**Product**
A six-axis arc welding robot arm that hangs from a three-axis gantry. Its wire and welding current travel with it.

**Who and why**
- An integrator that builds, installs and services its own welding cells.
- It welds large frames on a positioner that a floor-mounted arm can't cover.
- 40 stations a year.

**Work**
- 10 kg at the tool flange, on top of torch and seam sensor.
- Arm reach: at least 1.4 m from first axis to wrist centre.
- Gantry travel: at least 6.5 m along, 1.9 m across, 1.0 m vertical, at 0.5, 0.4 and 0.2 m/s.
- Wire tip returns within 0.5 mm.
- Torch lines must not catch on fixtures near the wrist.

**Must carry or connect to**
- Wire drum, 520 mm across, 810 mm high, 258 kg full.
- Power source, 700 x 500 x 950 mm, 95 kg; 250 A continuous.
- Servo supply 200 V, 6 kW; hall supply 400 V for welding.

**Site**
- Floor space: a strip 14 m long and 2.5 m deep along the wall. The floor beyond stays free for positioner and crane loads.
- Height: 6.5 m.
- Floors up to 15 mm out of level either way.
- Spatter and fume, 5 to 40 °C, two shifts.

**Safety and service**
- ISO 10218. A failed drive or brake must not drop the arm.
- Any motor can be changed with the arm still hanging.

**Maker**
- A steel fabricator with a machine shop and a nearby foundry.
- Its mills and grinders take work up to 1.2 m; it can't grind gear teeth.
- Its crane lifts 2 t.

**Cost**
- At most €160,000 in parts and labour, without controller and positioner.

# The design

**Loads that size the machine**

I allow 130 kg for the arm, about 12 kg for feeder, torch and sensor, and 10 kg of payload. With the vertical slide, about 600 kg moves up and down. The saddle brings the mass that runs across to about 900 kg, and about 3 t runs along the runway. These are estimates until the first station is weighed.

**A cantilever keeps the floor free**

A portal on two runways would be stiffer. But to cover the arm's outermost place, 2.73 m in front of the runway, its second row of posts must stand outside the 2.5 m floor strip. So one raised runway carries a carriage, and a boom projects from it.

The arm hangs 717 mm beside the boom's middle, which twists it with up to 900 × 9.81 × 0.717 = 6.3 kN m. An I-section of the same plates would be hundreds of times softer in twist than a closed box, ignoring warping. The boom is therefore a box, 584 wide and 640 deep, in 12 mm S235. As the saddle runs out, it bends by 8.8 kN × 2.58³ / (3 × 210 GPa × 1.85e-3 m⁴) = 0.13 mm.

The runway is a box too, 450 x 760, on three columns 4 m apart. Midway between columns it takes about 47 kN m of twist. Half goes each way: 23.5 kN m × 1.52 m / (81 GPa × 2.7e-3 m⁴) is 0.00016 rad, and the arm dips by about 0.5 mm. The dip repeats, so teaching and the seam sensor can correct it.

The runway comes in three bolted bays, because one 12 m girder of some 4.5 t would exceed the crane. Sixteen M20 screws under each column level it, with 20 mm of travel either way.

**Straight guides without a long mill**

No machine here takes a 4 m girder. I weld 18 mm bars onto the girders and pour a 3 mm bed of steel-filled epoxy on them, against a ground master bar. Rails and racks lie on that bed. Only the plates that carry the guide blocks and the slide's foot are ground flat; the longest is 1,085 mm.

On the runway, the overhanging 42 kN m over a gauge of 650 mm pulls on the upper rail and presses on the lower one with 65 kN. That is 16 kN on each of four roller blocks if they share evenly, against a dynamic rating of 116 kN.

**Driving the gantry and catching the slide**

Each gantry axis has a 2 kW servo, a planetary gearbox and a rack. X gives 3 kN rated, which moves 3 t at 1 m/s². Y gives the same force for 900 kg. Z needs 600 × 9.81 = 5.9 kN and has 7.6 kN through a 50:1 gearbox. I keep Z at 240 mm/s: lifting then takes 1.4 kW of the 6 kW, where 500 mm/s would take 2.9 kW.

At peak force the tooth load is 7 / cos 20° = 7.4 kN on X and Y, and 11.7 kN on Z. The gearbox outputs bear 8 and 15 kN. The pinions slide onto splines and a screw retains them, so that fitting one never presses on a closed gearbox.

The brake holds the slide, but it can't help if pinion or gearbox breaks. A 750 kg load arrester on the saddle therefore holds the slide by its own rope and locks at 0.5 m/s, twice Z's speed.

At the ends of X, hydraulic buffers absorb ½ × 3,000 × 0.6² + 7,000 × 0.1 = 1.24 kJ; they are rated 2 kJ. Y and Z end on rubber buffers.

**Wire and current on a towed trolley**

Drum and power source on the boom would add more than 350 kg to the cantilever. They ride instead on a trolley on a low track, towed by a post under the boom. Insulated bars on the track bring 400 V to the source and return the welding current.

**Arm lengths and joint torques**

The shoulder is offset by 150, the upper arm is 600, and the forearm is 860 with a 200 offset. Reach is 150 + 600 + √(860² + 200²) = 1,633 mm. Hollow cycloidal reducers at J1 and J3 let the harness pass through the joints. J2 has a solid one.

- J1 carries no weight. The stretched arm has about 100 kg m², so the peak 1,220 N m reaches 210°/s in 0.3 s.
- J3 holds an estimated 271 N m at full stretch, of which the payload is 10 × 9.81 × 0.98 = 96 N m. It is rated 265 N m, with a peak of 660.
- J2 holds 271 + 65 × 9.81 × 0.6 + 20 × 9.81 × 0.3 = 712 N m, against 776 rated and 1,900 peak. Its reducer is therefore the 141:1 one: at 129:1 the same motor would hold only 710 N m.
- With the wrist bent, J4 and J5 see about (10 × 0.10 + 2.2 × 0.25) × 9.81 = 15 N m from payload, torch and sensor. They give 58 and 27 N m.
- J6 sees less than 2 N m from the offset torch and sensor and gives 17 N m.

**A wrist with the torch lines inside**

Hoses outside the forearm would catch on fixtures. The torch cable therefore runs through J4's spindle, bored 52, along the forearm, past the one-sided wrist and through the tool flange. A plastic liner leaves 35 mm there. The motors of J5 and J6 sit in the forearm and drive through spur and hypoid gears, J6 also through a bevel pair. Turning J5 also turns J6, which the controller must correct.

J4's last gear pair adds its play directly at the torch. Gear teeth can't be ground here, so this pair is cut last, in steel already hardened and tempered to 30 HRC, and matched to 0.02 mm of play. The other spur gears are case hardened.

**Forty sets a year**

Forty sets repay a wooden pattern but no die. The main links are sand castings in A356, heat treated to T6, with 1.5° of draft. The walls are 8 mm in the upper arm and 7 mm in the forearm's tube. Only seats, faces and windows are milled. Motor covers are printed in PA12. Girders are plate and sawn bar, welded. Reducers, hypoid sets, guides, servos and welding units are bought.

**Cables in heat and spatter**

Three energy chains serve the gantry. Outside the castings the arm harness lies in closed silicone sleeves, with sealed plugs. Along J3's axis it has 260 mm in which to twist: 222° each way is 856° per metre, where the wires bear 1,000°. Both wire feeders stand on insulating pads, because they carry welding voltage. The welding hoses hang from a spring balancer and run outside the arm as far as the feeder.

**Assembly and service**

Columns are levelled and anchored, the runway is bolted on, and then its beds are poured. Boom and slide get theirs before they are hung. Carriage, boom, saddle and slide follow. The arm is built on the bench and hung by four M16 screws, located by two dowels. The motors of J1 to J4 come off from outside. Those of J5 and J6 are reached by taking off the torch and then the wrist, which four M6 screws hold.

**Check against the brief**

- Payload 10 kg, with its centre at the flange: missed by 2% as a continuous hold, at J3 in full stretch. For movement J3 has a peak of 660 N m against the 271 it holds, but its mean load over a working cycle has to be worked out. J3 needs more gear reduction, which slows it, and a larger reducer: its own is rated for only 265 N m. J2 has 9% to spare, 776 N m against 712, which (776 − 712) / (9.81 × 0.6) = 11 kg more at the elbow would use up. Beyond that it needs a larger reducer too, as its own is rated for 784 N m. Ratios and reducers have to be sized with their own weight and that of the second brakes named below.
- Reach: met, 1,633 mm of 1,400 asked.
- Travel: met, 7.4, 2.17 and 1.21 m for 6.5, 1.9 and 1.0. Speeds: met by the drive ratings, 0.6, 0.5 and 0.24 m/s for 0.5, 0.4 and 0.2.
- Return within 0.5 mm: not shown. Gear play can give about 0.2 mm at the tip from J1, 0.12 from J3 and 0.16 from J4. That is 0.48 mm before the play of J2, J5, J6, the cycloidal reducers and the gantry. The whole sum has to be worked out, and J1 and J3 need closer gear pairs if it passes 0.5; then the return is to be tested.
- Torch lines near the wrist: to be tested. The cable runs inside forearm and flange, but lies open for about 280 mm between them, beside the wrist housing. If it catches there, the housing needs a guard, which isn't drawn yet.
- Drum and source: met. Both fit the trolley's deck of 1.97 by 0.73 m, and their 353 kg rides on four castors of 600 kg each. A new drum must be hoisted over a 1.81 m railing.
- 250 A continuous: 3.6 A/mm² in 70 mm² copper; heating inside the forearm is to be tested.
- 200 V: met. 6 kW: missed if all axes pull at once. The gantry alone can draw 4.7 kW with X and Y at rated force, and 7 × 0.6 + 7 × 0.5 + 11 × 0.24 = 10.3 kW at peak, so the controller must not run every axis at full power together. Its cap on their total has to be set and tested.
- Floor strip: met, 12 m by 2.1 m in 14 by 2.5. Height: met, 5.61 m with the slide up, under 6.5.
- Uneven floors: met, 20 mm either way for 15.
- Spatter, temperature and two-shift life: to be tested.
- Dropped arm: the arrester covers the slide; a catch is to be tested, and the slide weighed with second brakes and larger reducers against the arrester's 750 kg. Missed at J2 to J5, which have only their motor brakes: if one fails, the links beyond it can swing down. Each of these joints needs a second brake on its own side of the gears, which stops and holds it alone, even with the motor off; room for it in elbow and wrist has to be found. The model that follows has none of the changes in this list yet, and can't be released without these brakes and the gearing to carry them. ISO 10218: to be assessed. J3 to J6 have no mechanical stops and rely on the controller, whose limits for them must be safety-rated.
- Motor change with the arm hanging: met, but slide or links must be propped first, since each motor contains its axis's brake. A prop can be forgotten: the arrester then catches the slide after a few centimetres, and the second brakes will hold the links.
- Machine size: met, 1,085 mm of 1,200. Gear grinding: met, none needed. Crane: met; the heaviest lift, a column, is about 1.8 t of the 2 t allowed.
- Cost: not costed, so €160,000 isn't shown; parts and labour have to be priced before release. Poured beds, welded boxes, sand castings and bought drives serve it.

design.py (build123d, millimetres) builds the pieces and their assembly, and ends with product, the parts list, where each made piece names the folder of its shop programs. Its other words: bodies: what moves as one, the first standing still; joins: how the copies of a body hold; joints: a tree, each at 0 in the pose drawn; stops: copies that meet at the end of a range; couples: gears, screws, belts and cables; cables: drawn only; order: each copy with the way it comes from, and how far; show: about six seconds of the product at work; stands: false if it is held, hung or bolted down; mounted: what a wall, door or bench holds; yearly: how many are made in a year; spec: the ratings, loads, sizes and flows of such a product; drives: what moves each axis; tools: tool points with their payload; harnesses: wires and cables with their ends, holds and runs, cut to length; tolerances: datums, sizes and fits that matter, by piece. Part 1 of 7:

FILE: design.py
"""Six-axis hollow-wrist arc welding arm, hanging from a three-axis cantilever gantry."""

import math
from bisect import bisect
from collections import defaultdict, namedtuple
from contextlib import contextmanager
from functools import cache
from itertools import accumulate, combinations

from build123d import *


X, Y, Z = Vector(1, 0, 0), Vector(0, 1, 0), Vector(0, 0, 1)
CUT, KEEP = Mode.SUBTRACT, Mode.INTERSECT


def polar(radius, angle):
    return radius * math.cos(math.radians(angle)), radius * math.sin(math.radians(angle))


def circle_of(count, diameter, start=0):
    return [polar(diameter / 2, start + 360 * k / count) for k in range(count)]


def corners(width, height):
    return [(i * width / 2, j * height / 2) for i in (-1, 1) for j in (-1, 1)]


# ---------------------------------------------------------------- Axes
# Arm frames: z away from the mounting face, x forward, y toward the motor covers.
SHOULDER_HEIGHT, SHOULDER_OFFSET, UPPER_ARM, ELBOW_OFFSET, WRIST = 450, 150, 600, 200, 100
FOREARM = 860
POSE = dict(J1=-37, J2=46, J3=22, J4=-48, J5=90, J6=-16)
LIMITS = dict(J1=(-170, 170), J2=(-90, 160), J3=(-180, 265), J4=(-190, 190), J5=(-140, 140), J6=(-270, 270))  # each axis alone; the controller keeps links and torch apart
STROKE = dict(X=(-2300, 5100), Y=(-2010, 160), Z=(-1130, 80))  # from the drawn place

# ---------------------------------------------------------------- Standard parts
PITCH = {3: 0.5, 4: 0.7, 5: 0.8, 6: 1, 8: 1.25, 10: 1.5, 12: 1.75, 16: 2, 20: 2.5}  # ISO 261
CLEARANCE = {3: 3.4, 4: 4.5, 5: 5.5, 6: 6.6, 8: 9, 10: 11, 12: 13.5, 16: 18, 20: 22}
CAP_HEAD = {3: (5.5, 2.5), 4: (7, 3), 5: (8.5, 4), 6: (10, 5), 8: (13, 6), 10: (16, 8), 12: (18, 10), 16: (24, 14)}  # ISO 4762: head, key
HEX_HEAD = {12: (18, 7.5), 16: (24, 10), 20: (30, 12.5)}  # ISO 4017: flats, height
WASHERS = {8: (8.4, 16, 1.6), 10: (10.5, 20, 2), 12: (13, 24, 2.5), 16: (17, 40, 6), 20: (21, 37, 3)}  # 300 HV: ISO 7089, and the heavy DIN 7349 for M16
NUTS = {10: (16, 8.4), 20: (30, 18)}  # ISO 4032: flats, height
KEY_RISE = {3: 1.2, 4: 1.5, 5: 2, 6: 2.5}  # DIN 6885: how far a key stands out of its shaft
LEAD_IN = 0.5
BEARINGS = {"7001": (12, 28, 8), "7903": (17, 30, 7), "30202": (15, 35, 11.75), "6913": (65, 90, 13), "RB5013": (50, 80, 13), "RA7008": (70, 86, 8)}
# Packs of shim rings, picked at assembly in steps of 0.01: they set the hypoid and bevel meshes and the bearings' preload
SHIM, SHIMS = 1, {"J4 spindle shim": (82, 90), "Countershaft shim": (22, 28), "J4 pinion shim": (17, 22), "Wrist pinion shim": (28, 35), "J5 wheel shim": (50, 59),
                  "J6 wheel shim": (19, 26), "Wrist lid shim": (24, 30), "Bevel wheel shim": (16, 22), "Bevel pinion shim": (70, 75)}
CIRCLIP = (37, 1.5)  # DIN 472 for a 35 bore: groove and thickness
LockNut = namedtuple("LockNut", "thread pitch outer nose length")
LOCK_NUTS = {"J4 lock nut": LockNut(60, 2, 80, 72, 13), "J4 pinion nut": LockNut(17, 1, 28, 21, 5)}
NIP = 0.5  # a shaft or a seat ends this far short of the wheel or ring that is clamped on it
SEALS = dict(J1=(55, 68, 8), J3=(40, 52, 7), J4=(70, 85, 8), J5=(58, 72, 8), J6=(76, 90, 7), Bevel=(45, 52, 4))
Clamp = namedtuple("Clamp", "bore width height thread")
CLAMPS, CLAMP_STUD = {"Hose clamp": Clamp(35, 24, 50, 8), "Cable clamp": Clamp(23, 16, 32, 6), "Servo clamp": Clamp(15.5, 14, 20, 6),
                      "Service clamp": Clamp(12, 10, 18, 5), "Harness clamp": Clamp(7.5, 10, 18, 5), "Forearm clamp": Clamp(7.5, 10, 32, 5), "Lead clamp": Clamp(5, 10, 18, 5)}, 8
INSULATOR, BUSH_FLANGE = 5, 2  # under the two wire feeders
BUSHES = {"Insulating bush": (6, 8.5, 4), "Long insulating bush": (8, 11, 10)}  # screw, hole, plate
O_RING, O_RING_ROOM = 2, 1.5  # cord, and the gap that squeezes it under a motor's pilot or a tube's flange
KEYS = {"Shaft key": (4, 8), "Bevel key": (5, 18), "Spindle key": (6, 22)}  # width, length

# ---------------------------------------------------------------- Drives
Servo = namedtuple("Servo", "flange pilot circle bolt plate stator brake cap cap_d shaft shaft_length key rotor plugs")
SERVOS = {  # lengths of stator, brake and encoder cap, and the sealed IP67 plugs
    "Main": Servo(130, 110, 145, 8, 12, 100, 38, 30, 100, 19, 38, 6, 76, ("M17 6", "M12 8")),
    "Elbow": Servo(90, 80, 100, 6, 10, 88, 34, 26, 72, 14, 32, 5, 48, ("M12 power 6", "M8 6")),
    "Roll": Servo(60, 50, 70, 5, 7, 70, 28, 22, 54, 9, 25, 3, 32, ("push-pull 6", "M8 6")),
    "Wrist": Servo(60, 50, 70, 5, 7, 55, 28, 22, 54, 9, 25, 3, 32, ("M12 power 6", "M8 6")),
}
PILOT_HEIGHT, SOCKET_HEIGHT = 3, 6
PILOT_DEPTH = PILOT_HEIGHT + O_RING_ROOM
Cycloid = namedtuple("Cycloid", "outer spigot rim length case_holes case_bolt carrier carrier_holes carrier_bolt bore sun")
REDUCERS = {  # z = 0 is the output face; rim: where the case's bolt flange starts and ends
    "J1": Cycloid(222, 182, (23, 47), 66, circle_of(8, 204, 22.5), 8, 150, circle_of(6, 118, 30), 12, 57, 76),
    "J2": Cycloid(189, 160, (30, 50), 72, circle_of(12, 175, 15), 8, 140, [polar(48, a + b) for a in (0, 120, 240) for b in (-25, 0, 25)], 10, 0, 34),
    "J3": Cycloid(181, 150, (20, 40), 57, circle_of(8, 165, 22.5), 6, 120, circle_of(8, 98, 22.5), 8, 43, 60),
}
LINK_PIN = (12, 30, 14)  # clocks a link on its reducer, and the base on the slide: diameter, length, how far it stands out
BACKLASH, SET_BACKLASH, MATCHED_BACKLASH = 0.06, 0.005, 0.007  # of the module, off each tooth: ahead of a reducer; in a last stage that is shimmed; in one that is cut as a pair
Gear = namedtuple("Gear", "module teeth width bore key hub hub_length backlash", defaults=(BACKLASH,))
GEARS = {
    "J1 pinion": Gear(2, 20, 18, 19, 6, 34, 14),
    "J1 centre gear": Gear(2, 78, 14, 70, 6, 0, 0),
    "J3 pinion": Gear(1.5, 22, 15, 14, 5, 28, 12),
    "J3 centre gear": Gear(1.5, 78, 12, 55, 6, 0, 0),
    # The shop grinds no flanks, so J4's last stage is cut after all heat treatment, in 42CrMo4 of 30 HRC.
    # Its flanks see 660 MPa at the rated torque and 1060 at the peak, and bear 770 and 1230
    "J4 countershaft": Gear(1.5, 22, 20, 0, 0, 0, 0, MATCHED_BACKLASH),
    "J4 spindle gear": Gear(1.5, 88, 16, 65, 6, 76, 11, MATCHED_BACKLASH),
    "Wrist pinion": Gear(1, 24, 12, 9, 3, 20, 9),
    "Wrist wheel": Gear(1, 36, 10, 12, 4, 18, 6),
}
BEVEL_MODULE, BEVEL_TEETH, BEVEL_FACE = 2, (54, 36), 12
RATIO = dict(J1=32.54, J2=141, J3=36.57, J4=15, J5=40, J6=40, X=20, Y=20, Z=50)  # cycloidal, hypoid and planetary stages


def centre_distance(a, b):
    return GEARS[a].module * (GEARS[a].teeth + GEARS[b].teeth) / 2


# ---------------------------------------------------------------- Castings
WALL, FOREARM_WALL, DRAFT, STOCK = 8, 7, 1.5, 3
Bore = namedtuple("Bore", "label floor axis d depth cored fit", defaults=(0, False))  # axis points at the tool
Pad = namedtuple("Pad", "label floor axis across width length depth")
Groove = namedtuple("Groove", "label floor axis d depth")  # in the wall of a bore
Slot = namedtuple("Slot", "label floor axis across d length depth")  # d wide, and its length lies along across
PAD_CORNER = 25

# Base
FOOT, FOOT_HEIGHT, FOOT_BOLTS = 340, 22, 290
BASE_FLATS, BASE_CORNER, BASE_SIDE, BASE_DECK, J1_SEAT, BASE_NECK = 296, 62, 140, 185, 205, 248
J1_STOP_RADIUS, J1_STOP_SEAT = 140, 234
J1_STOP_SPREAD = 16  # how far the stop pin's boss is drawn out along the blow
STOP_PINS = dict(J1=(20, 50, 17, 26), J2=(25, 80, 45, 32))  # diameter, length, how far it stands out, and its sleeve
BASE_DOWELS = [(-152, -100), (152, 100)]
J1_TUBE, J3_TUBE = (55, 50, 90, 133), (40, 35, 80, 113)  # outside, bore, flange, length
FACE_SEALS = {"J1 tube O ring": J1_TUBE[0], "J3 tube O ring": J3_TUBE[0], "Seal ring O ring": BEARINGS["RA7008"][1],
              **{f"Pilot {s.pilot} O ring": s.pilot - 2 * O_RING for s in SERVOS.values()}}  # bores
TUBE_FLANGE = 4
SIDE_WINDOW_Z = 110
SIDE_COVER = (300, 150, 65)
SOCKET_PITCH, CONNECTOR_SHEET = 70, 5
BOARD, BOARD_HOLES, BOARD_Z, BOARD_SPACER = (100, 50, 1.6), corners(90, 40), 82, 6
BATTERY_SCREWS = [(-52, 0), (52, 0)]
# Rows of lofted bodies: place along it, two sizes across, two high, fullness and widest line.
DOME_ROWS = [(32, 112, 168, -22, 22, 2), (100, 70, 232, -68, 68, 2), (170, 70, 266, -92, 92, 2.2), (230, 100, 256, -84, 84, 2.2), (288, 178, 220, -24, 24, 2)]

# Turret
TURRET_FACE = J1_SEAT + REDUCERS["J1"].rim[1]
TURRET_RADIUS, TURRET_TOP, J1_MOTOR_FACE, J1_GEAR_Z = 116, 313, 318, 277
NOSE_WALL = 12  # round the turret's stop pin
TURRET_NOSE = J1_STOP_RADIUS + STOP_PINS["J1"][0] / 2 + NOSE_WALL
J1_MOTOR_X = -centre_distance("J1 pinion", "J1 centre gear")
J2_SEAT, J2_MOTOR_FACE, J2_BOSS = -60, 45, 98
J2_FACE = J2_SEAT + REDUCERS["J2"].rim[1]
J2_STOP_RADIUS, J2_STOP_PIN, J2_STOP_LEAD = 112, -15, 16
WEB_PASSAGE = (120, 328)
HOSE_BRACKET_AT, HOSE_BRACKET = (-145, 67, 286), (136, 118, 8)  # length, reach and sheet: it holds the hoses clear of the elbow
TURRET_WEB = [(46, 290), (150, 290), (216, 336), (238, 420), (62, 480), (32, 416), (32, 384), (46, 356)]
J2_COVER = [(0, [(25, 400), (75, 342), (212, 342), (246, 390), (246, 505), (200, 550), (45, 550), (25, 530)]),
            (150, [(22, 408), (92, 338), (208, 342), (236, 380), (234, 492), (186, 548), (42, 546), (22, 526)]),
            (178, [(22, 416), (100, 350), (200, 356), (216, 384), (216, 480), (176, 532), (46, 530), (22, 512)])]
COVER_WALL = 3

# Upper arm
ARM_PARTING, J3_SEAT, HUB_FLOOR, HUB_OPENING, HUB_RIM, REGISTER = -122, -105, 20, 122, 156, 4
J2_HUB_OUT, J3_HUB_OUT = -146, -190
HUB_BUNDLE, HUB_GROMMET, HUB_SCREWS = 10.5, 26, circle_of(4, 139, 45)  # the harness where it enters, and the hole for its grommet
DRESS_BOSSES = [(-112, -92, 175), (-116, -99, 225), (-112, -106, 330), (-106, -106, 380)]  # tapped for hose clips
ARM_ROWS = [(s, x0, x1, y0, y1, 4.5, ARM_PARTING) for s, x0, x1, y0, y1 in [
    (-86, -88, 84, -138, -66), (12, -100, 82, -140, -66), (95, -120, 28, -150, -76), (200, -138, -10, -174, -98), (320, -138, -14, -185, -110),
    (440, -120, 16, -186, -111), (520, -102, 58, -186, -111), (588, -88, 84, -185, -111), (686, -86, 86, -184, -111)]]

# Elbow
J3_FACE = J3_SEAT + REDUCERS["J3"].rim[1]
ELBOW_PARTING, J3_MOTOR_FACE, J3_BOSS, J3_MOTOR_ANGLE, J3_GEAR_Y = -20, -12, 93, -16, -44
J3_MOTOR = polar(centre_distance("J3 pinion", "J3 centre gear"), J3_MOTOR_ANGLE)
CENTRE_GEAR_Z = dict(J1=J1_GEAR_Z - J1_SEAT, J3=J3_GEAR_Y - J3_SEAT)  # from the reducer's output face
CENTRE_GEAR_CIRCLE, CENTRE_GEAR_FLANGE = 16, 28
CENTRE_GEAR_SUNK, QUENCH_RADIUS = 4, 0.5  # the depth of its counterbores, and their corner
CASE_REAR, CASE_FRONT, CAP_FRONT, CASE_FLATS, CASE_BOTTOM = 90, 205, 230, 170, 66
COUNTER_Z = ELBOW_OFFSET - centre_distance("J4 countershaft", "J4 spindle gear")
J4_MOTOR = Vector(150, 52, COUNTER_Z - 10)
J4_CARRIER, J4_PINION_BEARINGS, J4_PINION_START = 19, (11, 25), 5.5  # the flange under the motor; places from the motor's face
J4_REAR_BEARING, J4_FRONT_BEARING, J4_GEAR_X, COUNTER_REAR = 107, 207, 180, 121
CASE_OUTLINE = [(-20, 86), (35, 84), (85, 35), (85, -35), (55, -66), (55, -120), (44, -132), (-20, -134), (-44, -133), (-55, -120), (-55, -66), (-85, -35), (-85, 35), (-35, 85)]
CAP_SCREWS = [*(polar(81, 90 + s * a) for a in (22.5, 67.5, 112.5) for s in (-1, 1)), (-40, -120), (40, -120)]
CAP_DOWELS = [(-78, 0), (78, 12)]
ELBOW_WEB = [(10, -74), (124, -74), (201, 22), (201, 125), (92, 125), (40, 78)]
J3_COVER = [(0, [(-48, 30), (-48, -50), (-22, -78), (112, -78), (134, -48), (134, 30)]),
            (150, [(-38, 30), (-38, -56), (-22, -74), (108, -74), (130, -46), (130, 30)]),
            (176, [(-26, 30), (-26, -50), (-14, -60), (96, -60), (116, -38), (116, 30)])]
J4_COVER = [(0, [(92, 62), (120, 31), (208, 31), (236, 72), (222, 150), (96, 150)]),
            (100, [(96, 63), (122, 32), (204, 32), (230, 74), (216, 148), (100, 148)]),
            (143, [(112, 74), (130, 44), (176, 40), (190, 84), (180, 142), (116, 142)])]
SHELF, SHELF_SHEET, SHELF_X, SHELF_SIDE, SHELF_LOW = 112, 4, (-150, 45), 76, 36
FEEDER, SENSOR_BOX = (210, 116, 140), (110, 56, 145)

# Forearm and wrist
SPINDLE_BORE, SPINDLE_FLANGE, FOREARM_ROOT, TUBE_D, TUBE_END, FOREARM_END, PLATE_END = 52, 232, 244, 112, 615, 680, 692
BULGE_ROWS = [(405, 8, 48, -26, 26, 3, 0), (450, 8, 88, -54, 54, 4, 0), (505, 14, 129, -72, 72, 6, 0), (600, 20, 131, -73, 73, 7, 0), (FOREARM_END + 6, 20, 131, -73, 73, 7, 0)]
MOTOR_ROOM = (128, 38, 108)  # width, floor, ceiling
WRIST_FLANGE, WRIST_FLANGE_Z, WRIST_FLANGE_FRONT = (144, 110, 20), 76, 722
WRIST_SCREWS = [(y, z) for y in (-52, 52) for z in (32, 118)]
WRIST_DOWELS = [(-24, 30), (30, 30)]
# A floor and a bulkhead shut the motor room off from the torch cable's bore; the harness comes in through a grommet
PARTITION_Z, MOUTH_TOP, BULKHEAD_AT, TROUGH = 14, 19, Vector(433, -12, 34), (450, 585, 88, 44)  # the trough under the motor room: from, to, width, top
FOREARM_CLAMP_AT = Vector(TROUGH[0] + 12, -TROUGH[2] / 2, BULKHEAD_AT.Z)
GROMMETS = {"Hub grommet": (HUB_BUNDLE + 1, HUB_GROMMET, 34, 34, 2), "Bulkhead grommet": (7.5, 18, 20, 24, FOREARM_WALL)}  # bore, hole, the two rims, wall
HATCH, HATCH_OPENING, HATCH_SCREWS = (100, 72), (78, 54), corners(84, 56)
HATCHES = [(Vector(552, 72 * s, 74), Y * s) for s in (1, -1)]  # one beside the plugs of each wrist motor
HEAD_RADIUS, HEAD_LOW, HEAD_TOP, HEAD_ROOM = 63, 58, 126, 104
NECK_ROWS = [(710, 48, 129, -45, 45, 7, 0), (755, 62, 126, -45, 45, 7, 0), (795, 62, 125.5, -46, 46, 7, 0), (845, 62, 125.5, -56, 56, 7, 0)]
SHAFTS = dict(J5=(21, 99), J6=(-21, 102))  # y and z of the hypoid pinions
WRIST_MOTOR_Y, GEAR_ROOM_END, SHAFT_BORE_END, CIRCLIP_X, PINION_HEAD = 31, 712, 805, 715, 14.8
PINION_BEARINGS = (CIRCLIP_X + CIRCLIP[1] + SHIM, SHAFT_BORE_END - SHIM - BEARINGS["30202"][2])
WRIST_MOTORS = {k: (math.copysign(WRIST_MOTOR_Y, y), z - math.sqrt(centre_distance("Wrist pinion", "Wrist wheel") ** 2 - (WRIST_MOTOR_Y - abs(y)) ** 2)) for k, (y, z) in SHAFTS.items()}
J5_BEARING_Z, BODY_DISC, BODY_RING, RING_D, J6_BEARING_X = 68, (46, 56), (58, 84), 112, 76
J5_RING_Z = J5_BEARING_Z + BEARINGS["RB5013"][2]
BEVEL_BACK, BEVEL_HUB, J6_RING_BACK, J6_RING_HUB, J5_RING_WEB = 42, 34, 122, 25, 7
CROSS_SEATS, CROSS_BEARINGS, CROSS_KEYS = (16, 19), (56, 123), (44, 109.5)  # under the bevel wheel and under the hypoid wheel
BEVEL_CASE, BEVEL_ROOM, BEVEL_FLOOR, BEVEL_WALL = 136, 113, (21.5, 27), (35, 42)  # the closed room of the bevel pair
CASE_SCREWS, CASE_SCREW_SEAT = [polar(62, s * a) for a in (54, 78, 120, 160) for s in (-1, 1)], 25.5
FLANGE_CIRCLE = 61  # the hollow wrist's own ring flange: six M4 threads and a pin
ADAPTER, MOUNT, NECK_STRAIGHT, NECK_BEND, NECK_ANGLE, NECK_END, NOZZLE = 16, (78, 84), 46, 80, 45, 176, 80


def pin_slot(centre, axis, out):
    """It points at the register or pin that centres the piece, so that only its width has to fit"""
    d, _, height = LINK_PIN
    return Slot("pin slot H7", Vector(centre) + out - axis * (height + 2), axis, out.normalized(), d, d + 2, height + 2)


PIN_SLOTS = {joint: pin_slot(centre, axis, out * math.hypot(*REDUCERS[joint].carrier_holes[0])) for joint, centre, axis, out in (
    ("J1", (0, 0, J1_SEAT), Z, X), ("J2", (0, J2_SEAT, 0), Y, -Z), ("J3", (0, J3_SEAT, UPPER_ARM), Y, Z))}
BASE_CUTS = [
    Pad("mounting face", (0, 0, 0), -Z, X, 400, 348, STOCK),
    pin_slot((0, 0, 0), -Z, Vector(BASE_DOWELS[1])),
    PIN_SLOTS["J1"],
    Bore("seat for the reducer screws", (0, 0, BASE_DECK), -Z, 146, STOCK),
    Bore("neck", (0, 0, BASE_NECK), Z, 260, STOCK, 200),
    Bore("room for the reducer", (0, 0, J1_SEAT + 7), Z, 228, BASE_NECK - J1_SEAT - 7, 120),
    Bore("reducer seat H7", (0, 0, J1_SEAT), Z, REDUCERS["J1"].carrier, 7, 0, True),
    Bore("cable tube seat", (0, 0, BASE_DECK - 1), Z, J1_TUBE[0] + 0.1, J1_SEAT - BASE_DECK + 1, 0, True),
    Bore("O-ring seat", (0, 0, BASE_DECK + O_RING_ROOM), -Z, J1_TUBE[0] + 5.5, O_RING_ROOM),
    *(Bore("buffer seat", (s * J1_STOP_SPREAD / 2, -J1_STOP_RADIUS, J1_STOP_SEAT), Z, 44, BASE_NECK - J1_STOP_SEAT) for s in (-1, 1)),
    *(Pad("side face", way * BASE_SIDE + Z * 125, way, way.cross(Z), 260, 190, 8) for way in (X, Y)),
    Pad("connector face", (0, -BASE_SIDE, SIDE_WINDOW_Z), -Y, X, 260, 156, 26),
    Bore("battery lead window", (BASE_SIDE - 14, 0, 76), X, 30, 14),
    Bore("board window", (0, BASE_SIDE - 14, 145), Y, 64, 14),
    Pad("connector window", (0, 14 - BASE_SIDE, SIDE_WINDOW_Z), -Y, X, 124, 110, 14),
]
TURRET_CUTS = [
    Pad("reducer face", (18, 0, TURRET_FACE), -Z, X, 310, 260, 7),
    Bore("J1 reducer seat H7", (0, 0, 274), -Z, REDUCERS["J1"].spigot, 274 - TURRET_FACE, 150, True),
    Bore("gear room", (0, 0, 295), -Z, 166, 21),
    Pad("J1 motor face", (-78, 0, J1_MOTOR_FACE), Z, X, 216, 190, 5),
    Bore("J1 motor pilot H7", (J1_MOTOR_X, 0, J1_MOTOR_FACE - PILOT_DEPTH), Z, SERVOS["Main"].pilot, PILOT_DEPTH, 0, True),
    Bore("pinion room", (J1_MOTOR_X, 0, 272), Z, 50, J1_MOTOR_FACE - 276),
    Bore("seal seat H7", (0, 0, 295 + SEALS["J1"][2]), -Z, SEALS["J1"][1], SEALS["J1"][2], 0, True),
    Bore("cable tube passage", (0, 0, 324), -Z, 60, 21),
    Pad("hose bracket seat", (-142, HOSE_BRACKET_AT[1], 292), Y, X, 84, 100, STOCK),
    Pad("J2 reducer face", (142, J2_FACE, 442), -Y, X, 270, 236, STOCK),
    Bore("J2 reducer seat H7", (SHOULDER_OFFSET, J2_FACE + 24, SHOULDER_HEIGHT), -Y, REDUCERS["J2"].spigot, 24, 96, True),
    Bore("J2 motor face", (SHOULDER_OFFSET, J2_MOTOR_FACE, SHOULDER_HEIGHT), Y, 204, STOCK, 96),
    Bore("J2 motor pilot H7", (SHOULDER_OFFSET, J2_MOTOR_FACE - PILOT_DEPTH, SHOULDER_HEIGHT), Y, SERVOS["Main"].pilot, PILOT_DEPTH, 96, True),
]
J2_PIN = polar(J2_STOP_RADIUS, 90 - J2_STOP_PIN)
ARM_CUTS = [cut for z, seat, out, joint in ((0, J2_SEAT, J2_HUB_OUT, "J2"), (UPPER_ARM, J3_SEAT, J3_HUB_OUT, "J3")) for cut in (
    Bore(f"{joint} hub face", (0, seat + REGISTER, z), Y, 166, STOCK),
    Bore(f"{joint} register H7", (0, seat, z), Y, REDUCERS[joint].carrier, REGISTER, 0, True),
    Bore(f"{joint} outer rim", (0, out, z), -Y, HUB_RIM + 4, 6, 100),
    Bore(f"{joint} screw seat", (0, seat - HUB_FLOOR, z), -Y, HUB_OPENING - 4, STOCK + 1))] + [
    PIN_SLOTS["J2"],
    PIN_SLOTS["J3"],
    *(Bore("clip seat", spot, Y, 25, STOCK) for spot in DRESS_BOSSES),
    Bore("O-ring seat", (0, J3_SEAT - HUB_FLOOR + O_RING_ROOM, UPPER_ARM), -Y, J3_TUBE[0] + 5.5, O_RING_ROOM),
    Bore("stop pin seat", (J2_PIN[0], J2_SEAT, J2_PIN[1]), Y, 52, STOCK),
    Bore("cable tube seat", (0, J3_SEAT - HUB_FLOOR - 4, UPPER_ARM), Y, J3_TUBE[0] + 0.1, HUB_FLOOR + 4, 0, True),
]
ELBOW_CUTS = [
    Bore("J3 reducer face", (0, J3_FACE, 0), -Y, 194, STOCK, 100),
    Bore("J3 reducer seat H7", (0, J3_FACE + 19, 0), -Y, REDUCERS["J3"].spigot, 19, 100, True),
    Bore("gear room", (0, -29, 0), -Y, 126, 17),
    Bore("seal seat H7", (0, -29 + SEALS["J3"][2], 0), -Y, SEALS["J3"][1], SEALS["J3"][2], 0, True),
    Bore("cable tube passage", (0, -8, 0), -Y, 44, 14),
    Bore("J3 motor face", (0, J3_MOTOR_FACE, 0), Y, 192, STOCK),
    Pad("J3 motor pad", (80, J3_MOTOR_FACE, -24), Y, X, 130, 124, STOCK),
    Bore("J3 motor pilot H7", (J3_MOTOR[0], J3_MOTOR_FACE - PILOT_DEPTH, J3_MOTOR[1]), Y, SERVOS["Elbow"].pilot, PILOT_DEPTH, 0, True),
    Bore("pinion room", (J3_MOTOR[0], J3_MOTOR_FACE - 36, J3_MOTOR[1]), Y, 40, 32),
    Pad("J4 motor face", (148, J4_MOTOR.Y, 95), Y, X, 180, 90, 10),
    Bore("J4 motor pilot H7", J4_MOTOR - Y * PILOT_DEPTH, Y, SERVOS["Roll"].pilot, PILOT_DEPTH, 0, True),
    Bore("room for the pinion carrier", J4_MOTOR - Y * 24, Y, 38, 20),
    Pad("front face", (CASE_FRONT, 0, 175), X, Z, 260, 200, 6),
    Bore("bearing seat H7", (J4_REAR_BEARING - SHIM, 0, ELBOW_OFFSET), X, BEARINGS["6913"][1], 15 + SHIM, 70, True),
    Bore("countershaft seat H7", (COUNTER_REAR - SHIM, 0, COUNTER_Z), X, BEARINGS["7001"][1], 8 + SHIM, 0, True),
    Bore("countershaft relief", (COUNTER_REAR - SHIM - 1, 0, COUNTER_Z), X, 22, 1),
    Pad("rear face", (CASE_REAR, 0, 220), -X, Z, 184, 226, 6),
    Bore("lock nut room", (J4_REAR_BEARING + 1, 0, ELBOW_OFFSET), -X, 84, J4_REAR_BEARING + 1 - CASE_REAR, 70),
]
CAP_CUTS = [
    Bore("bearing seat H7", (0, 0, J4_FRONT_BEARING + 13 - CASE_FRONT), -Z, BEARINGS["6913"][1], J4_FRONT_BEARING + 13 - CASE_FRONT, 0, True),
    Bore("seal seat H7", (0, 0, CAP_FRONT - CASE_FRONT + 1), -Z, SEALS["J4"][1], 11, 0, True),
    Bore("countershaft seat H7", (0, COUNTER_Z - ELBOW_OFFSET, 8 + SHIM), -Z, BEARINGS["7001"][1], 8 + SHIM, 0, True),
]
LID_CUTS = [
    Bore("bearing seat H7", (0, 0, CROSS_BEARINGS[1] + 7 + SHIM), -Z, BEARINGS["7903"][1], 7 + SHIM, 0, True),
]
FOREARM_CUTS = [
    Bore("root face", (FOREARM_ROOT, 0, 0), -X, 124, 6, 40),
    Bore("spindle register H7", (FOREARM_ROOT + 6, 0, 0), -X, 70, 6, 50, True),
    Pad("wrist face", (FOREARM_END, 0, WRIST_FLANGE_Z), X, Y, 176, 140, 6),
    *(Pad("hatch seat", at, out, X, HATCH[0] + 32, HATCH[1] + 32, 4) for at, out in HATCHES),
    *(Pad("hatch", at - out * 12, out, X, *HATCH_OPENING, 12) for at, out in HATCHES),
]
PLATE_CUTS = [cut for y, z in WRIST_MOTORS.values() for cut in (
    Bore("motor pilot H7", (y, z, PILOT_DEPTH), -Z, SERVOS["Wrist"].pilot, PILOT_DEPTH, 0, True), Bore("pinion passage", (y, z, PLATE_END - FOREARM_END + 1), -Z, 30, 9))] + [
    Bore("room for the shaft screw", (y, z, PLATE_END - FOREARM_END - 2), Z, 12, 2) for y, z in SHAFTS.values()]
HOUSING_CUTS = [
    Pad("rear face", (PLATE_END, 0, WRIST_FLANGE_Z), -X, Y, 176, 140, 6),
    *(Bore("wheel room", (GEAR_ROOM_END, y, z), -X, 42, GEAR_ROOM_END - PLATE_END) for y, z in SHAFTS.values()),
    *(Bore("pinion room", (GEAR_ROOM_END - 4, y, z), -X, 32, GEAR_ROOM_END - 4 - PLATE_END) for y, z in WRIST_MOTORS.values()),
    Bore("grease passage", (GEAR_ROOM_END, 0, 101), -X, 28, GEAR_ROOM_END - PLATE_END),
    *(Bore("shaft bore H7", (SHAFT_BORE_END, y, z), -X, BEARINGS["30202"][1], SHAFT_BORE_END - GEAR_ROOM_END, 0, True) for y, z in SHAFTS.values()),
    *(Groove("circlip groove", (CIRCLIP_X + CIRCLIP[1] + 0.1, y, z), -X, CIRCLIP[0], CIRCLIP[1] + 0.1) for y, z in SHAFTS.values()),
    *(Bore("pinion passage", (FOREARM - 36, y, z), -X, 24, FOREARM - 36 - SHAFT_BORE_END) for y, z in SHAFTS.values()),
    Bore("lid face", (FOREARM, 0, HEAD_TOP), Z, 134, 6, 80),
    Bore("gear room H7", (FOREARM, 0, J5_RING_Z - NIP), Z, HEAD_ROOM, HEAD_TOP - J5_RING_Z + NIP, 56, True),
    Bore("bearing seat H7", (FOREARM, 0, J5_BEARING_Z), Z, BEARINGS["RB5013"][1], BEARINGS["RB5013"][2] - NIP, 56, True),
    Bore("lower face", (FOREARM, 0, HEAD_LOW), -Z, 134, 6, 50),
    Bore("seal seat H7", (FOREARM, 0, J5_BEARING_Z + 1), -Z, SEALS["J5"][1], J5_BEARING_Z + 1 - HEAD_LOW, 56, True),
    *(Pad("screw seat", (WRIST_FLANGE_FRONT + 26, s * 46, WRIST_FLANGE_Z), Y * s, Z, 180, 52, 28) for s in (-1, 1)),
]
BODY_CUTS = [
    Bore("front face", (BODY_RING[1] - NIP, 0, 0), X, 124, 6, 60),
    Bore("O-ring seat", (BODY_RING[1] - O_RING_ROOM, 0, 0), X, BEARINGS["RA7008"][1] + 5.5, O_RING_ROOM - NIP, 64),
    Bore("bearing seat H7", (J6_BEARING_X, 0, 0), X, BEARINGS["RA7008"][1], BEARINGS["RA7008"][2] - O_RING_ROOM, 64, True),
    Bore("pinion room", (BEVEL_WALL[1], 0, 0), X, 81, J6_BEARING_X - BEVEL_WALL[1]),
    Bore("cable tube seat H7", (BEVEL_WALL[0] - 1, 0, 0), X, SEALS["Bevel"][0], BEVEL_WALL[1] - BEVEL_WALL[0] + 1, 0, True),
    Bore("split face", (0, 0, BODY_DISC[0]), Z, BEVEL_CASE + 3, 14),
    Bore("wheel room H7", (0, 0, BEVEL_FLOOR[1]), Z, BEVEL_ROOM, BODY_DISC[0] - BEVEL_FLOOR[1], 0, True),
]

# ---------------------------------------------------------------- Gantry
BAY, BAYS = 4000, (-4000, 0, 4000)
RUNWAY_Z, RUNWAY_DEPTH, RUNWAY_WIDTH, RUNWAY_GAUGE = 3470, 760, 450, 650
RUNWAY_TOP = RUNWAY_Z + RUNWAY_DEPTH / 2
PLATE, FLANGE, HEAVY, BACK_WEB, SLIDE_PLATE, END_PLATE = 12, 20, 30, 15, 8, 25
SADDLE_PLATE, FOOT_PLATE = 24, 29  # ground flat on both sides, from 25 and 30
HAND_HOLE, TOOLING_HOLE, HEAD_BOLTS = 100, 6, (880, 300)
CLEANER_TILT = 22  # the torch cleaner leans toward the arm
COLUMN, COLUMN_Y = 740 + PLATE, RUNWAY_WIDTH + HEAVY
COLUMN_FOOT, ANCHORS = (900, 1600), corners(790, 1480)
LEVELLING_SCREWS = [*corners(826, 1280), *corners(826, 430), *corners(220, 1530), *corners(640, 1530)]
COLUMN_LIFT, LEVELLING_THREAD, LEVELLING_PAD = 40, 70, (70, 16)  # the gap under a foot, which its screws set from 20 to 60; their thread above it; their swivel pads
COLUMN_START = COLUMN_LIFT + HEAVY
BUTTRESS_REACH, BUTTRESS_HEIGHT, BUTTRESS_WIDTH = 480, 1180, 700
SEAT, BED = 21, 3  # a welded bar, and the part of it that is the moulded bed
GUIDE_HEIGHT, RAIL, RAIL_PITCH, BLOCK_WIDTH = 70, (45, 38), 105, 86  # profile rail guide, size 45
BLOCKS = dict(X=(187, [*corners(80, 60), (0, -30), (0, 30)]), Y=(140, corners(60, 60)), Z=(140, corners(60, 60)))  # length and screws
RACK_PITCH, RACK, RACK_BACK, RACK_DROP, RACK_SCREW_PITCH, PINION_TEETH = 10, 29, 26, 71, 250, 24
PINION_RADIUS = RACK_PITCH * PINION_TEETH / (2 * math.pi)
PINION_SEAT, PINION_WIDTH = SADDLE_PLATE + GUIDE_HEIGHT - RACK - 1, RACK - 2  # the collar of a gearbox's shaft, from its mounting face
# shaft, module, teeth: its spline to DIN 5480; thread: in its centre hole, DIN 332-D; radial: the kN that its output bears at the pinion
Gearbox = namedtuple("Gearbox", "size pilot collar shaft module teeth thread bolts radial")
GEARBOXES = dict.fromkeys("XY", Gearbox(120, 90, 40, 32, 1.25, 24, 12, 98, 8)) | dict(Z=Gearbox(142, 130, 50, 40, 2, 18, 16, 117, 15))
SPLINE_PLAY, SPLINE_RELIEF, SPLINE_LEAD_IN = 0.01, 3, 1  # off each tooth of the shaft; the groove at its collar; the chamfers of shaft and hub
PINION_WASHERS, PINION_SCREWS = {12: (13, 35, 5), 16: (17, 45, 6)}, {12: 30, 16: 40}  # DIN 6340; the screws' lengths
GEARBOX_LENGTH, GEARBOX_FLANGE, GEARBOX_NECK = 190, 16, 58  # the neck reaches through the plate, and holds the front bearing close to the pinion
MESH_TRAVEL, CLAMP_SCREW_AT = 4, (9, 16.5, 16 - GEARBOX_LENGTH)  # of a gearbox toward its rack; the screw of its clamping hub
CARRIAGE_X, CARRIAGE, CARRIAGE_Z, CARRIAGE_BLOCKS = -1145, (945, 925), 3503, (-375, -125, 125, 375)
BOOM_FACE, BOOM_Z, BOOM_WIDTH, BOOM_DEPTH, BOOM_GAUGE, BOOM_TIP, LONG_WEB = -880, 3515, 560 + 2 * PLATE, 640, 550, -3165, 2480
BOOM_X = BOOM_FACE - BOOM_WIDTH / 2
CARRIAGE_FRONT = -SEAT - GUIDE_HEIGHT - SADDLE_PLATE
BOOM_ROOT, ROOT_BOLTS = CARRIAGE_FRONT - BED - HEAVY, 740
BOOM_LENGTH, BOOM_TOP, BOOM_BOTTOM = BOOM_ROOT - BOOM_TIP, BOOM_Z + BOOM_DEPTH / 2, BOOM_Z - BOOM_DEPTH / 2
STOP_BAR, STOP_BAR_X, STOP_BAR_PITCH = (625, 116), -1045, 345
MOUNT_AT = Vector(-455, -715, 3016)
SLIDE, SLIDE_LENGTH, SLIDE_GAUGE = 350, 2440, 260
SLIDE_MIDDLE = MOUNT_AT.Z + FOOT_PLATE + SLIDE_LENGTH / 2
RAIL_LENGTHS, RAIL_STAGGER = dict(X=BAY // 2, Y=2980, Z=SLIDE_LENGTH - 40), 250  # no two joints lie side by side, and none on a splice
SADDLE_Y, SADDLE_Z, SADDLE_TOP, Z_DRIVE_Z = (-1100, -470), (3200, 3840), 4275, 4050
Y_GUIDE_MIDDLE, Y_BUFFER_X = BOOM_TIP + 20 + RAIL_LENGTHS["Y"] / 2, BOOM_FACE + SEAT + GUIDE_HEIGHT + SADDLE_PLATE / 2
SHELF_FLANGE_LOW, SHELF_FLANGE_FRONT = 3860, -290
SHELF_BOLTS = [*((z, -172) for z in (3900, 4060)), *((4220, y) for y in (-172, 10, 192))]
ARRESTER_AT, ARRESTER, ARRESTER_FOOT, ROPE_EXIT = Vector(-420, -1090, 4410), (350, 90, 190), (160, 190, 12), (0, 145, 60)  # the drum's diameter, width and centre height
EYE_RING = (38, 9, 26)  # its radius, its wire's, and how far it stands off
BUFFER = (80, 70)
Damper = namedtuple("Damper", "d length stroke flange plate bolts")
DAMPER = Damper(60, 300, 100, 90, 12, 66)  # stops the 3 t of X from full speed, with the drive still pushing: 1.25 kJ at 15 kN
POST_AT, POST_D, POST_LOW, POST_BOLTS = (-1150, -370), 100, 1818, 112
TRACK_TOP, TRACK_Y, TIE_PITCH = 1050, (-460, -80), 570
DECK_X, DECK_Y, DECK_Z, DECK = (-3500, -1550), (-600, 110), 1245, 10
RAILING, RAILING_TOP, RAILING_BAY = 40, 1810, 670
WHEEL_D, TYRE_SQUASH, CASTOR_SHIM = 160, 0.8, 5  # the tyres flatten under load, and are drawn round
DRUM_AT, DRUM, HOOD = (-1860, -290), (520, 810), (130, 305)
Chain = namedtuple("Chain", "width radius fixed moving bend_moves")
CHAINS = dict(X=Chain(180, 160, 3800, 2400, False), Y=Chain(260, 200, 520, 1170, True), Z=Chain(200, 220, 840, 400, False))
CHAIN_HEIGHT, CHAIN_PITCH, CHAIN_BAR = 60, 80, 8
KERBS, GLIDE_SHEET = (19, 423), (385, 1)  # the trough of the X chain

SLOPE = math.degrees(math.atan2(BUTTRESS_REACH, BUTTRESS_HEIGHT))
Stock = namedtuple("Stock", "kind width height wall length mitres", defaults=((0, 0),))
BARS = {  # sawn lengths
    "Column wall": Stock("rect", COLUMN - PLATE, PLATE, 0, RUNWAY_TOP - COLUMN_START - PLATE),
    "Runway flange": Stock("rect", RUNWAY_WIDTH, FLANGE, 0, BAY - 2 * FLANGE),
    "Runway back web": Stock("rect", RUNWAY_DEPTH - 2 * FLANGE, BACK_WEB, 0, BAY - 2 * FLANGE),
    "Runway nut bar": Stock("rect", 80, FLANGE, 0, RUNWAY_DEPTH - 2 * FLANGE),
    "Boom top": Stock("rect", BOOM_WIDTH - 2 * PLATE, PLATE, 0, BOOM_LENGTH),
    "Boom bottom": Stock("rect", BOOM_WIDTH - 2 * PLATE, PLATE, 0, BOOM_LENGTH),
    "Boom guide web": Stock("rect", BOOM_DEPTH, PLATE, 0, BOOM_LENGTH),
    **{f"{k} {side} seat": Stock("rect", width, SEAT - BED, 0, length) for k, length in (RAIL_LENGTHS | dict(X=BAY)).items() for side, width in (("wide", 130), ("narrow", 80))},
    "Saddle spacer": Stock("rect", 40, 20, 0, SADDLE_Z[1] - SADDLE_Z[0] - 40),
    "Chain support": Stock("box", 100, 50, 6, 280),
    "Chain driver": Stock("box", 120, 120, 6, 90),
    "Chain kerb": Stock("rect", 6, 30, 0, BAY),
    "Jack block": Stock("rect", 30, 20, 0, 60),
    "Eye pad": Stock("rect", 60, 25, 0, 100),
    "Striker block": Stock("rect", 60, 60, 0, 140),
    "Striker pad": Stock("rect", BUFFER[0], 10, 0, 180),
    "Guard pipe": Stock("tube", 30, 30, 2, BAY),
    "Guard post": Stock("rect", 20, 20, 0, 290),
    "Track beam": Stock("box", 100, 160, 6, BAY),
    "Track bearer": Stock("box", 100, 120, 6, 860, (0, SLOPE)),
    "Track post": Stock("box", 80, 80, 5, TRACK_TOP - 260 - FLANGE - COLUMN_START),
    "Track fishplate": Stock("rect", PLATE, 120, 0, 400),
    "Track tie": Stock("box", 120, 40, 4, 340),
    "Hose post": Stock("tube", POST_D, POST_D, 8, BOOM_BOTTOM - FLANGE - POST_LOW),
    "Post nut bar": Stock("rect", 100, FLANGE, 0, BOOM_WIDTH - 2 * PLATE),
    "Tow bar": Stock("rect", RAILING, RAILING, 0, RAILING_BAY - RAILING),
    "Guide rib": Stock("rect", 10, 20, 0, 120),
    "Trolley beam": Stock("box", 40, 100, 4, DECK_X[1] - DECK_X[0] - 40),
    "Collector arm": Stock("box", 110, 60, 6, 720),
    "Cleaner arm": Stock("box", 60, 60, 4, 190, (0, -CLEANER_TILT)),
    "Railing post": Stock("box", RAILING, RAILING, 4, RAILING_TOP - RAILING - DECK_Z - DECK),
    "Railing top": Stock("box", RAILING, RAILING, 4, DECK_X[1] - DECK_X[0]),
    "Railing bar": Stock("box", 30, 30, 2, RAILING_BAY - RAILING),
    "Hose arm": Stock("rect", 20, 20, 0, 265),
    "Hose arm end": Stock("rect", 20, 20, 0, 150, (-30, 0)),
}


# ================================================================ Layout
# Each copy is placed once, in the order of assembly. A row of screws also gives the pieces that it joins their holes.
# Screws, studs, plugs and dowels go in with locking compound, and the split faces of gear rooms and of the wrist's motor room with flange sealant; neither is listed as a join
Drilling = namedtuple("Drilling", "at axis d depth thread through sunk_d sunk reamed")  # at: the mouth; axis points out of it
PLACES, HOLES, BODIES = defaultdict(list), defaultdict(list), defaultdict(list)
STANDARD, JOINS, ORDER, JOINTS, COUPLES, STOPS, MOTORS, TIES = {}, [], [], [], [], [], {}, {}
BENCH = [ORDER]


def on(frame, origin=(0, 0, 0), up=Z, across=None):
    """A place in frame, with its z along up and its x along across."""
    across = across if across is not None else Y if abs(Vector(up).X) > 0.9 else X
    return frame * Plane(origin, across, up).location


def point(frame, *at):
    return (frame * Pos(*at)).position


def way(frame, direction):
    return point(frame, direction) - frame.position


def place_of(copy):
    name, _, number = copy.rpartition("-")
    return PLACES[name][int(number) - 1]


def body_of(copy):
    return next(body for body, members in BODIES.items() if copy in members)


def place(name, body, where):
    PLACES[name].append(where)
    BODIES[body].append(f"{name}-{len(PLACES[name])}")
    return BODIES[body][-1]


def step(copies, side=None, travel=150):
    BENCH[-1].append({"put": list(copies), **({"from": list(side), "travel": travel} if side is not None and BENCH[-1] else {})})


def round_a_corner(*moves):
    """The last step's way, from its place outward."""
    BENCH[-1][-1] = {"put": BENCH[-1][-1]["put"], "path": [list(move) for move in moves]}


def put(name, body, where, side=Z, travel=150, **joins):
    """One copy, which comes from side (in its own frame); weld=[...] or press=[...] names what it is joined to."""
    copy = place(name, body, where)
    step([copy], way(where, side), travel)
    JOINS.extend([copy, other, kind] for kind, others in joins.items() for other in others)
    return copy


@contextmanager
def group(name, side, travel=300):
    """What is put inside is built aside, and then goes in as one."""
    BENCH.append([])
    yield
    ORDER.append({"group": name, "steps": BENCH.pop()})
    step(["@" + name], side, travel)


def hole(copy, mouth, d, depth, thread=0, through=False, sunk_d=0, sunk=0, reamed=False):
    local = place_of(copy).inverse() * mouth
    new = Drilling(tuple(round(v, 3) + 0 for v in local.position), tuple(round(v, 6) + 0 for v in way(local, Z)), d, depth, thread, through, sunk_d, sunk, reamed)
    if new not in (known := HOLES[copy.rpartition("-")[0]]):
        known.append(new)


def tap(copy, mouth, size, engaged, through=0):
    thread = through or math.ceil(engaged + 1.5 * PITCH[size])
    hole(copy, mouth, size, through or math.ceil(thread + 2 * PITCH[size]), thread, bool(through))


def standard(kind, size, length):
    name = f"{dict(ISO4762='Cap screw', ISO4017='Hex bolt', ISO4026='Set screw', ISO7380='Button screw')[kind]} M{size}x{length}"
    STANDARD[name] = f"{kind} M{size}x{length}"
    return name


def screws(seat, spots, size, length, clamps, into, through=0, sunk=0, gap=0, kind="ISO4762", singly=False, washers=False):
    """Heads on seat; clamps: each copy passed, with its thickness; through: the thickness of into, if it is tapped right through."""
    copies, rise = [], WASHERS[size][2] if washers else 0
    if washers:
        if size != 16:
            STANDARD[f"Washer M{size}"] = f"ISO7089 M{size}"
        for lot in [[spot] for spot in spots] if singly else [spots]:
            step([place(f"Washer M{size}", body_of(into), seat * Pos(*spot)) for spot in lot], way(seat, Z), 20)
    for spot in spots:
        head, grip = seat * Pos(*spot), 0
        copies.append(place(standard(kind, size, length), body_of(into), head * Pos(0, 0, rise)))
        for copy, thickness in clamps.items():
            deep = sunk * (grip == 0)
            room = deep and (WASHERS[size][1] + 2 if washers else math.ceil(CAP_HEAD[size][0] + 1))
            hole(copy, head * Pos(0, 0, deep - grip), CLEARANCE[size], thickness + deep, through=True, sunk_d=room, sunk=deep)
            grip += thickness
        tap(into, head * Pos(0, 0, -grip - gap), size, length - rise - grip - gap, through)
    for lot in [[copy] for copy in copies] if singly else [copies]:
        step(lot, way(seat, Z), length + sunk + 2)
    return copies


def stud(name, seat, size, length, into, through=0):
    """A bought part that screws in by its own stud."""
    tap(into, seat, size, length, through)
    return put(name, body_of(into), seat, travel=length + 5)


def dowel(seat, d, length, out, fast, through=0, kind="Dowel", under=0):
    """A pin that is pressed into fast and stands out of the seat; under: how far its hole is reamed under size."""
    if kind == "Dowel":
        STANDARD[f"Dowel {d}x{length}"] = f"ISO2338 {d}x{length}"
    hole(fast, seat, d - under, through or length - out + 2, through=bool(through), reamed=True)
    return put(f"{kind} {d}x{length}", body_of(fast), seat * Pos(0, 0, out - length), travel=length + 5, press=[fast])


def dowels(seat, spots, fast, others, length=16, d=6, through=0, matched=False):
    """A round and a diamond pin; matched: round pins in holes that are reamed through all pieces once they are lined up.
    others: each copy that they enter, with its thickness or None if blind."""
    out = length - 4 * d // 3
    for kind, spot in zip(("Dowel", "Dowel" if matched else "Diamond pin"), spots):
        dowel(on(seat, (*spot, 0), Z, Vector(spots[1]) - Vector(spots[0])), d, length, out, fast, through, kind)
        rise = 0
        for copy, thickness in others.items():
            LATER.append((copy, seat * Pos(*spot, rise) * Rot(180, 0, 0), d, thickness or out - rise + 2, bool(thickness)))
            rise += thickness or 0
    if matched:
        MATCHED.update(combinations([copy.rpartition("-")[0] for copy in (fast, *others) if " bed-" not in copy], 2))


LATER, MATCHED = [], set()  # dowel holes in pieces that are put after their pins; pairs of pieces that are reamed together


def bearing(kind, where, inner, outer, side=Z, travel=120, shaft=None):
    """inner, outer: the bodies of the rings; shaft: what the inner one is pressed on. The others are a push fit, clamped along the axis."""
    rings = [place(f"Bearing {kind} {ring} ring", body, where) for ring, body in (("inner", inner), ("outer", outer))]
    step(rings, way(where, side), travel)
    if shaft:
        JOINS.append([rings[0], shaft, "press"])


def lip_seal(name, seat, into, side, travel):
    """Its back lies on the seat, whose z points into the grease."""
    put(f"{name} lip seal", body_of(into), seat, side, travel, press=[into])

def stop_pin(joint, seat, into, sleeved=True):
    """Stands the drive's peak torque; a crash at full speed bends it, and it is then renewed."""
    pin = dowel(seat, *STOP_PINS[joint][:3], into, under=0.03)
    if sleeved:
        put(f"{joint} stop buffer", body_of(into), seat, travel=50, press=[pin])


def hinge(name, parent, child, where, axis=Z):
    limits = {"range": [v - POSE[name] for v in LIMITS[name]]} if name in LIMITS else {}
    JOINTS.append({"name": name, "type": "hinge", "on": parent, "moves": child, "at": list(where.position), "axis": list(way(where, axis)), **limits})


def couple(follower, driver, ratio, between, **words):
    COUPLES.append({"follows": follower, "drive": driver, "ratio": ratio, "between": between, **words})


def gear_pair(pinion, wheel):
    """The pinion's body follows the wheel's; both hinges point the same way."""
    teeth = [GEARS[copy.rpartition("-")[0]].teeth for copy in (pinion, wheel)]
    driver = next(j["name"] for j in JOINTS if j["moves"] == body_of(wheel))
    couple(body_of(pinion), driver, -teeth[1] / teeth[0], [pinion, wheel])


def meshed(name, frame, at, up, mate, gap=False):
    """The place of a gear that turns a tooth, or a gap, toward its mate."""
    toward = Vector(mate) - Vector(at)
    return on(frame, at, up, toward - up * toward.dot(up)) * Rot(0, 0, gap * 180 / GEARS[name].teeth)


def servo(joint, size, body, face, into, length, pinion=None, pinion_at=None, through=0, axis=Z, under=None):
    """A servo motor with what sits on its shaft, screwed to the copy into; under: a flange that its screws pass."""
    s, rotor = SERVOS[size], f"{joint} rotor"
    keyed = on(Location(), face.position, way(face, Z), way(pinion_at or face, X))
    hinge(rotor, body, rotor, face, axis)
    if joint in LIMITS:
        put(f"Pilot {s.pilot} O ring", body, face * Pos(0, 0, PILOT_HEIGHT), -Z, 30)
    with group(f"{joint} motor", way(face, -Z), 120):
        parts = [place(f"{size} servo {part}", body, face) for part in ("stator", "brake", "encoder")] + [place(f"{size} servo rotor", rotor, keyed)]
        step(parts)
        if pinion:
            parts.append(place(pinion, rotor, pinion_at))
            step(parts[-1:], way(face, Z), 60)
            if g := GEARS.get(pinion):
                seat = on(pinion_at, (0, g.bore / 2, g.width + g.hub_length / 2), Y)
                tap(parts[-1], seat * Pos(0, 0, (g.hub - g.bore) / 2), 4, 0, (g.hub - g.bore) / 2 + 1)
                put(standard("ISO4026", 4, 5), rotor, seat * Pos(0, 0, 5), travel=12)
            else:  # a reducer's input gear is keyed and screwed to the shaft, and goes in and out with the motor
                screws(face * Pos(0, 0, s.shaft_length + 24), [(0, 0)], 6, 40, {parts[-1]: 24}, parts[3], sunk=7)
    for spot in circle_of(4, s.circle, 45):
        hole(parts[0], face * Pos(*spot, -s.plate) * Rot(180, 0, 0), CLEARANCE[s.bolt], s.plate, through=True)
    screws(face * Pos(0, 0, -s.plate) * Rot(180, 0, 0), circle_of(4, s.circle, 45), s.bolt, length, {parts[0]: s.plate, **(under or {})}, into, through)
    MOTORS[joint] = (size, face, parts)
    return parts


def reducer(joint, where, case_body, carrier_body, housing, length, input_body=None):
    """A cycloidal reducer, with its case screwed to the casting that carries its motor. A hollow one comes with its input gear."""
    r = REDUCERS[joint]
    parts = [place(f"{joint} reducer case", case_body, where), place(f"{joint} reducer carrier", carrier_body, CARRIERS[joint])]
    if r.bore:
        parts.append(place(f"{joint} reducer input gear", input_body, where))
    step(parts + [place(f"{joint} O ring", case_body, where)], way(where, -Z), 120)
    return parts, lambda: screws(where * Pos(0, 0, r.rim[0]) * Rot(180, 0, 0), r.case_holes, r.case_bolt, length, {parts[0]: r.rim[1] - r.rim[0]}, housing)


def carrier_pin(joint):
    """The register centres the link on its reducer, and a pin between the screws clocks it. The pin is pressed in on the bench, with the carrier's back on the anvil.
    The screws, on hard washers, hold the drive's peak torque by friction."""
    slot, link = PIN_SLOTS[joint], BASE if joint == "J1" else ARM
    dowel(on(link, slot.floor + slot.axis * slot.depth, -slot.axis), *LINK_PIN, f"{joint} reducer carrier-1")


def bracket(label, seat, into, under=None, through=0, name="Harness bracket"):
    """An angle to which the harness is tied."""
    copy = put(name, body_of(into), seat, travel=30)
    screws(seat * Pos(0, 0, BRACKET_SHEET), BRACKET_HOLES, 4, 16 if under else 10, {copy: BRACKET_SHEET, **(under or {})}, into, through)
    TIES[label] = copy


def clamp(label, name, seat, into, through=0):
    """A ring on a stud, with its bore along the seat's x."""
    TIES[label] = stud(name, seat, CLAMPS[name].thread, CLAMP_STUD, into, through)


def insulated_screw(bush, seat, length, plate, pad, into):
    """Bush and pad keep the welding voltage of a feeder off the plate that carries it."""
    size, d, thickness = BUSHES[bush]
    hole(plate, seat, d, thickness, through=True)
    screws(seat * Pos(0, 0, BUSH_FLANGE), [(0, 0)], size, length, {put(bush, body_of(into), seat, travel=15): thickness + BUSH_FLANGE, pad: INSULATOR}, into)


def earth_stud(seat, into, through):
    """A screw that presses a ring lug and a serrated washer onto bare metal."""
    tap(into, seat, 5, through, through)
    put("Earth lock washer", body_of(into), seat, travel=20)
    put("Earth stud", body_of(into), seat * Pos(0, 0, LOCK_WASHER + RING_LUG), travel=20)


BRACKET, BRACKET_SHEET, BRACKET_HOLES = (34, 26), 3, [(26, -7), (26, 7)]  # foot and width
BRACKET_LEGS = {"Harness bracket": 60, "Elbow harness bracket": 115}
STANDARD.update({f"Nut M{size}": f"ISO4032 M{size}" for size in NUTS})
STANDARD.update({f"Pinion screw M{size} with thread lock": f"ISO4762 M{size}x{length}" for size, length in PINION_SCREWS.items()})
WORLD = Location()
BASE = on(WORLD, MOUNT_AT, -Z)
TURRET = BASE * Rot(0, 0, 90 + POSE["J1"])
SHOULDER = TURRET * Pos(SHOULDER_OFFSET, 0, SHOULDER_HEIGHT)
ARM = SHOULDER * Rot(0, POSE["J2"], 0)
ELBOW = ARM * Pos(0, 0, UPPER_ARM) * Rot(0, -POSE["J3"], 0)
ROLL = ELBOW * Pos(0, 0, ELBOW_OFFSET)
FORE = ROLL * Rot(90 + POSE["J4"], 0, 0)
HEAD = FORE * Pos(FOREARM, 0, 0)
TILT = HEAD * Rot(0, 0, POSE["J5"])
TOOL = on(TILT, (WRIST, 0, 0), X) * Rot(0, 0, -POSE["J6"])
CARRIERS = dict(J1=BASE * Pos(0, 0, J1_SEAT), J2=on(ARM, (0, J2_SEAT, 0), Y, Z), J3=on(ARM, (0, J3_SEAT, UPPER_ARM), Y))
# A guide's frame lies on its girder's web: x along the stroke, y toward the rack's rail, z out of the web.
GUIDES = dict(X=on(WORLD, (0, 0, RUNWAY_Z), -Y, X), Y=on(WORLD, (BOOM_FACE, 0, BOOM_Z), X, Y), Z=on(WORLD, (MOUNT_AT.X - SLIDE / 2, MOUNT_AT.Y, 0), -X, Z))
GAUGES = dict(X=RUNWAY_GAUGE, Y=BOOM_GAUGE, Z=SLIDE_GAUGE)
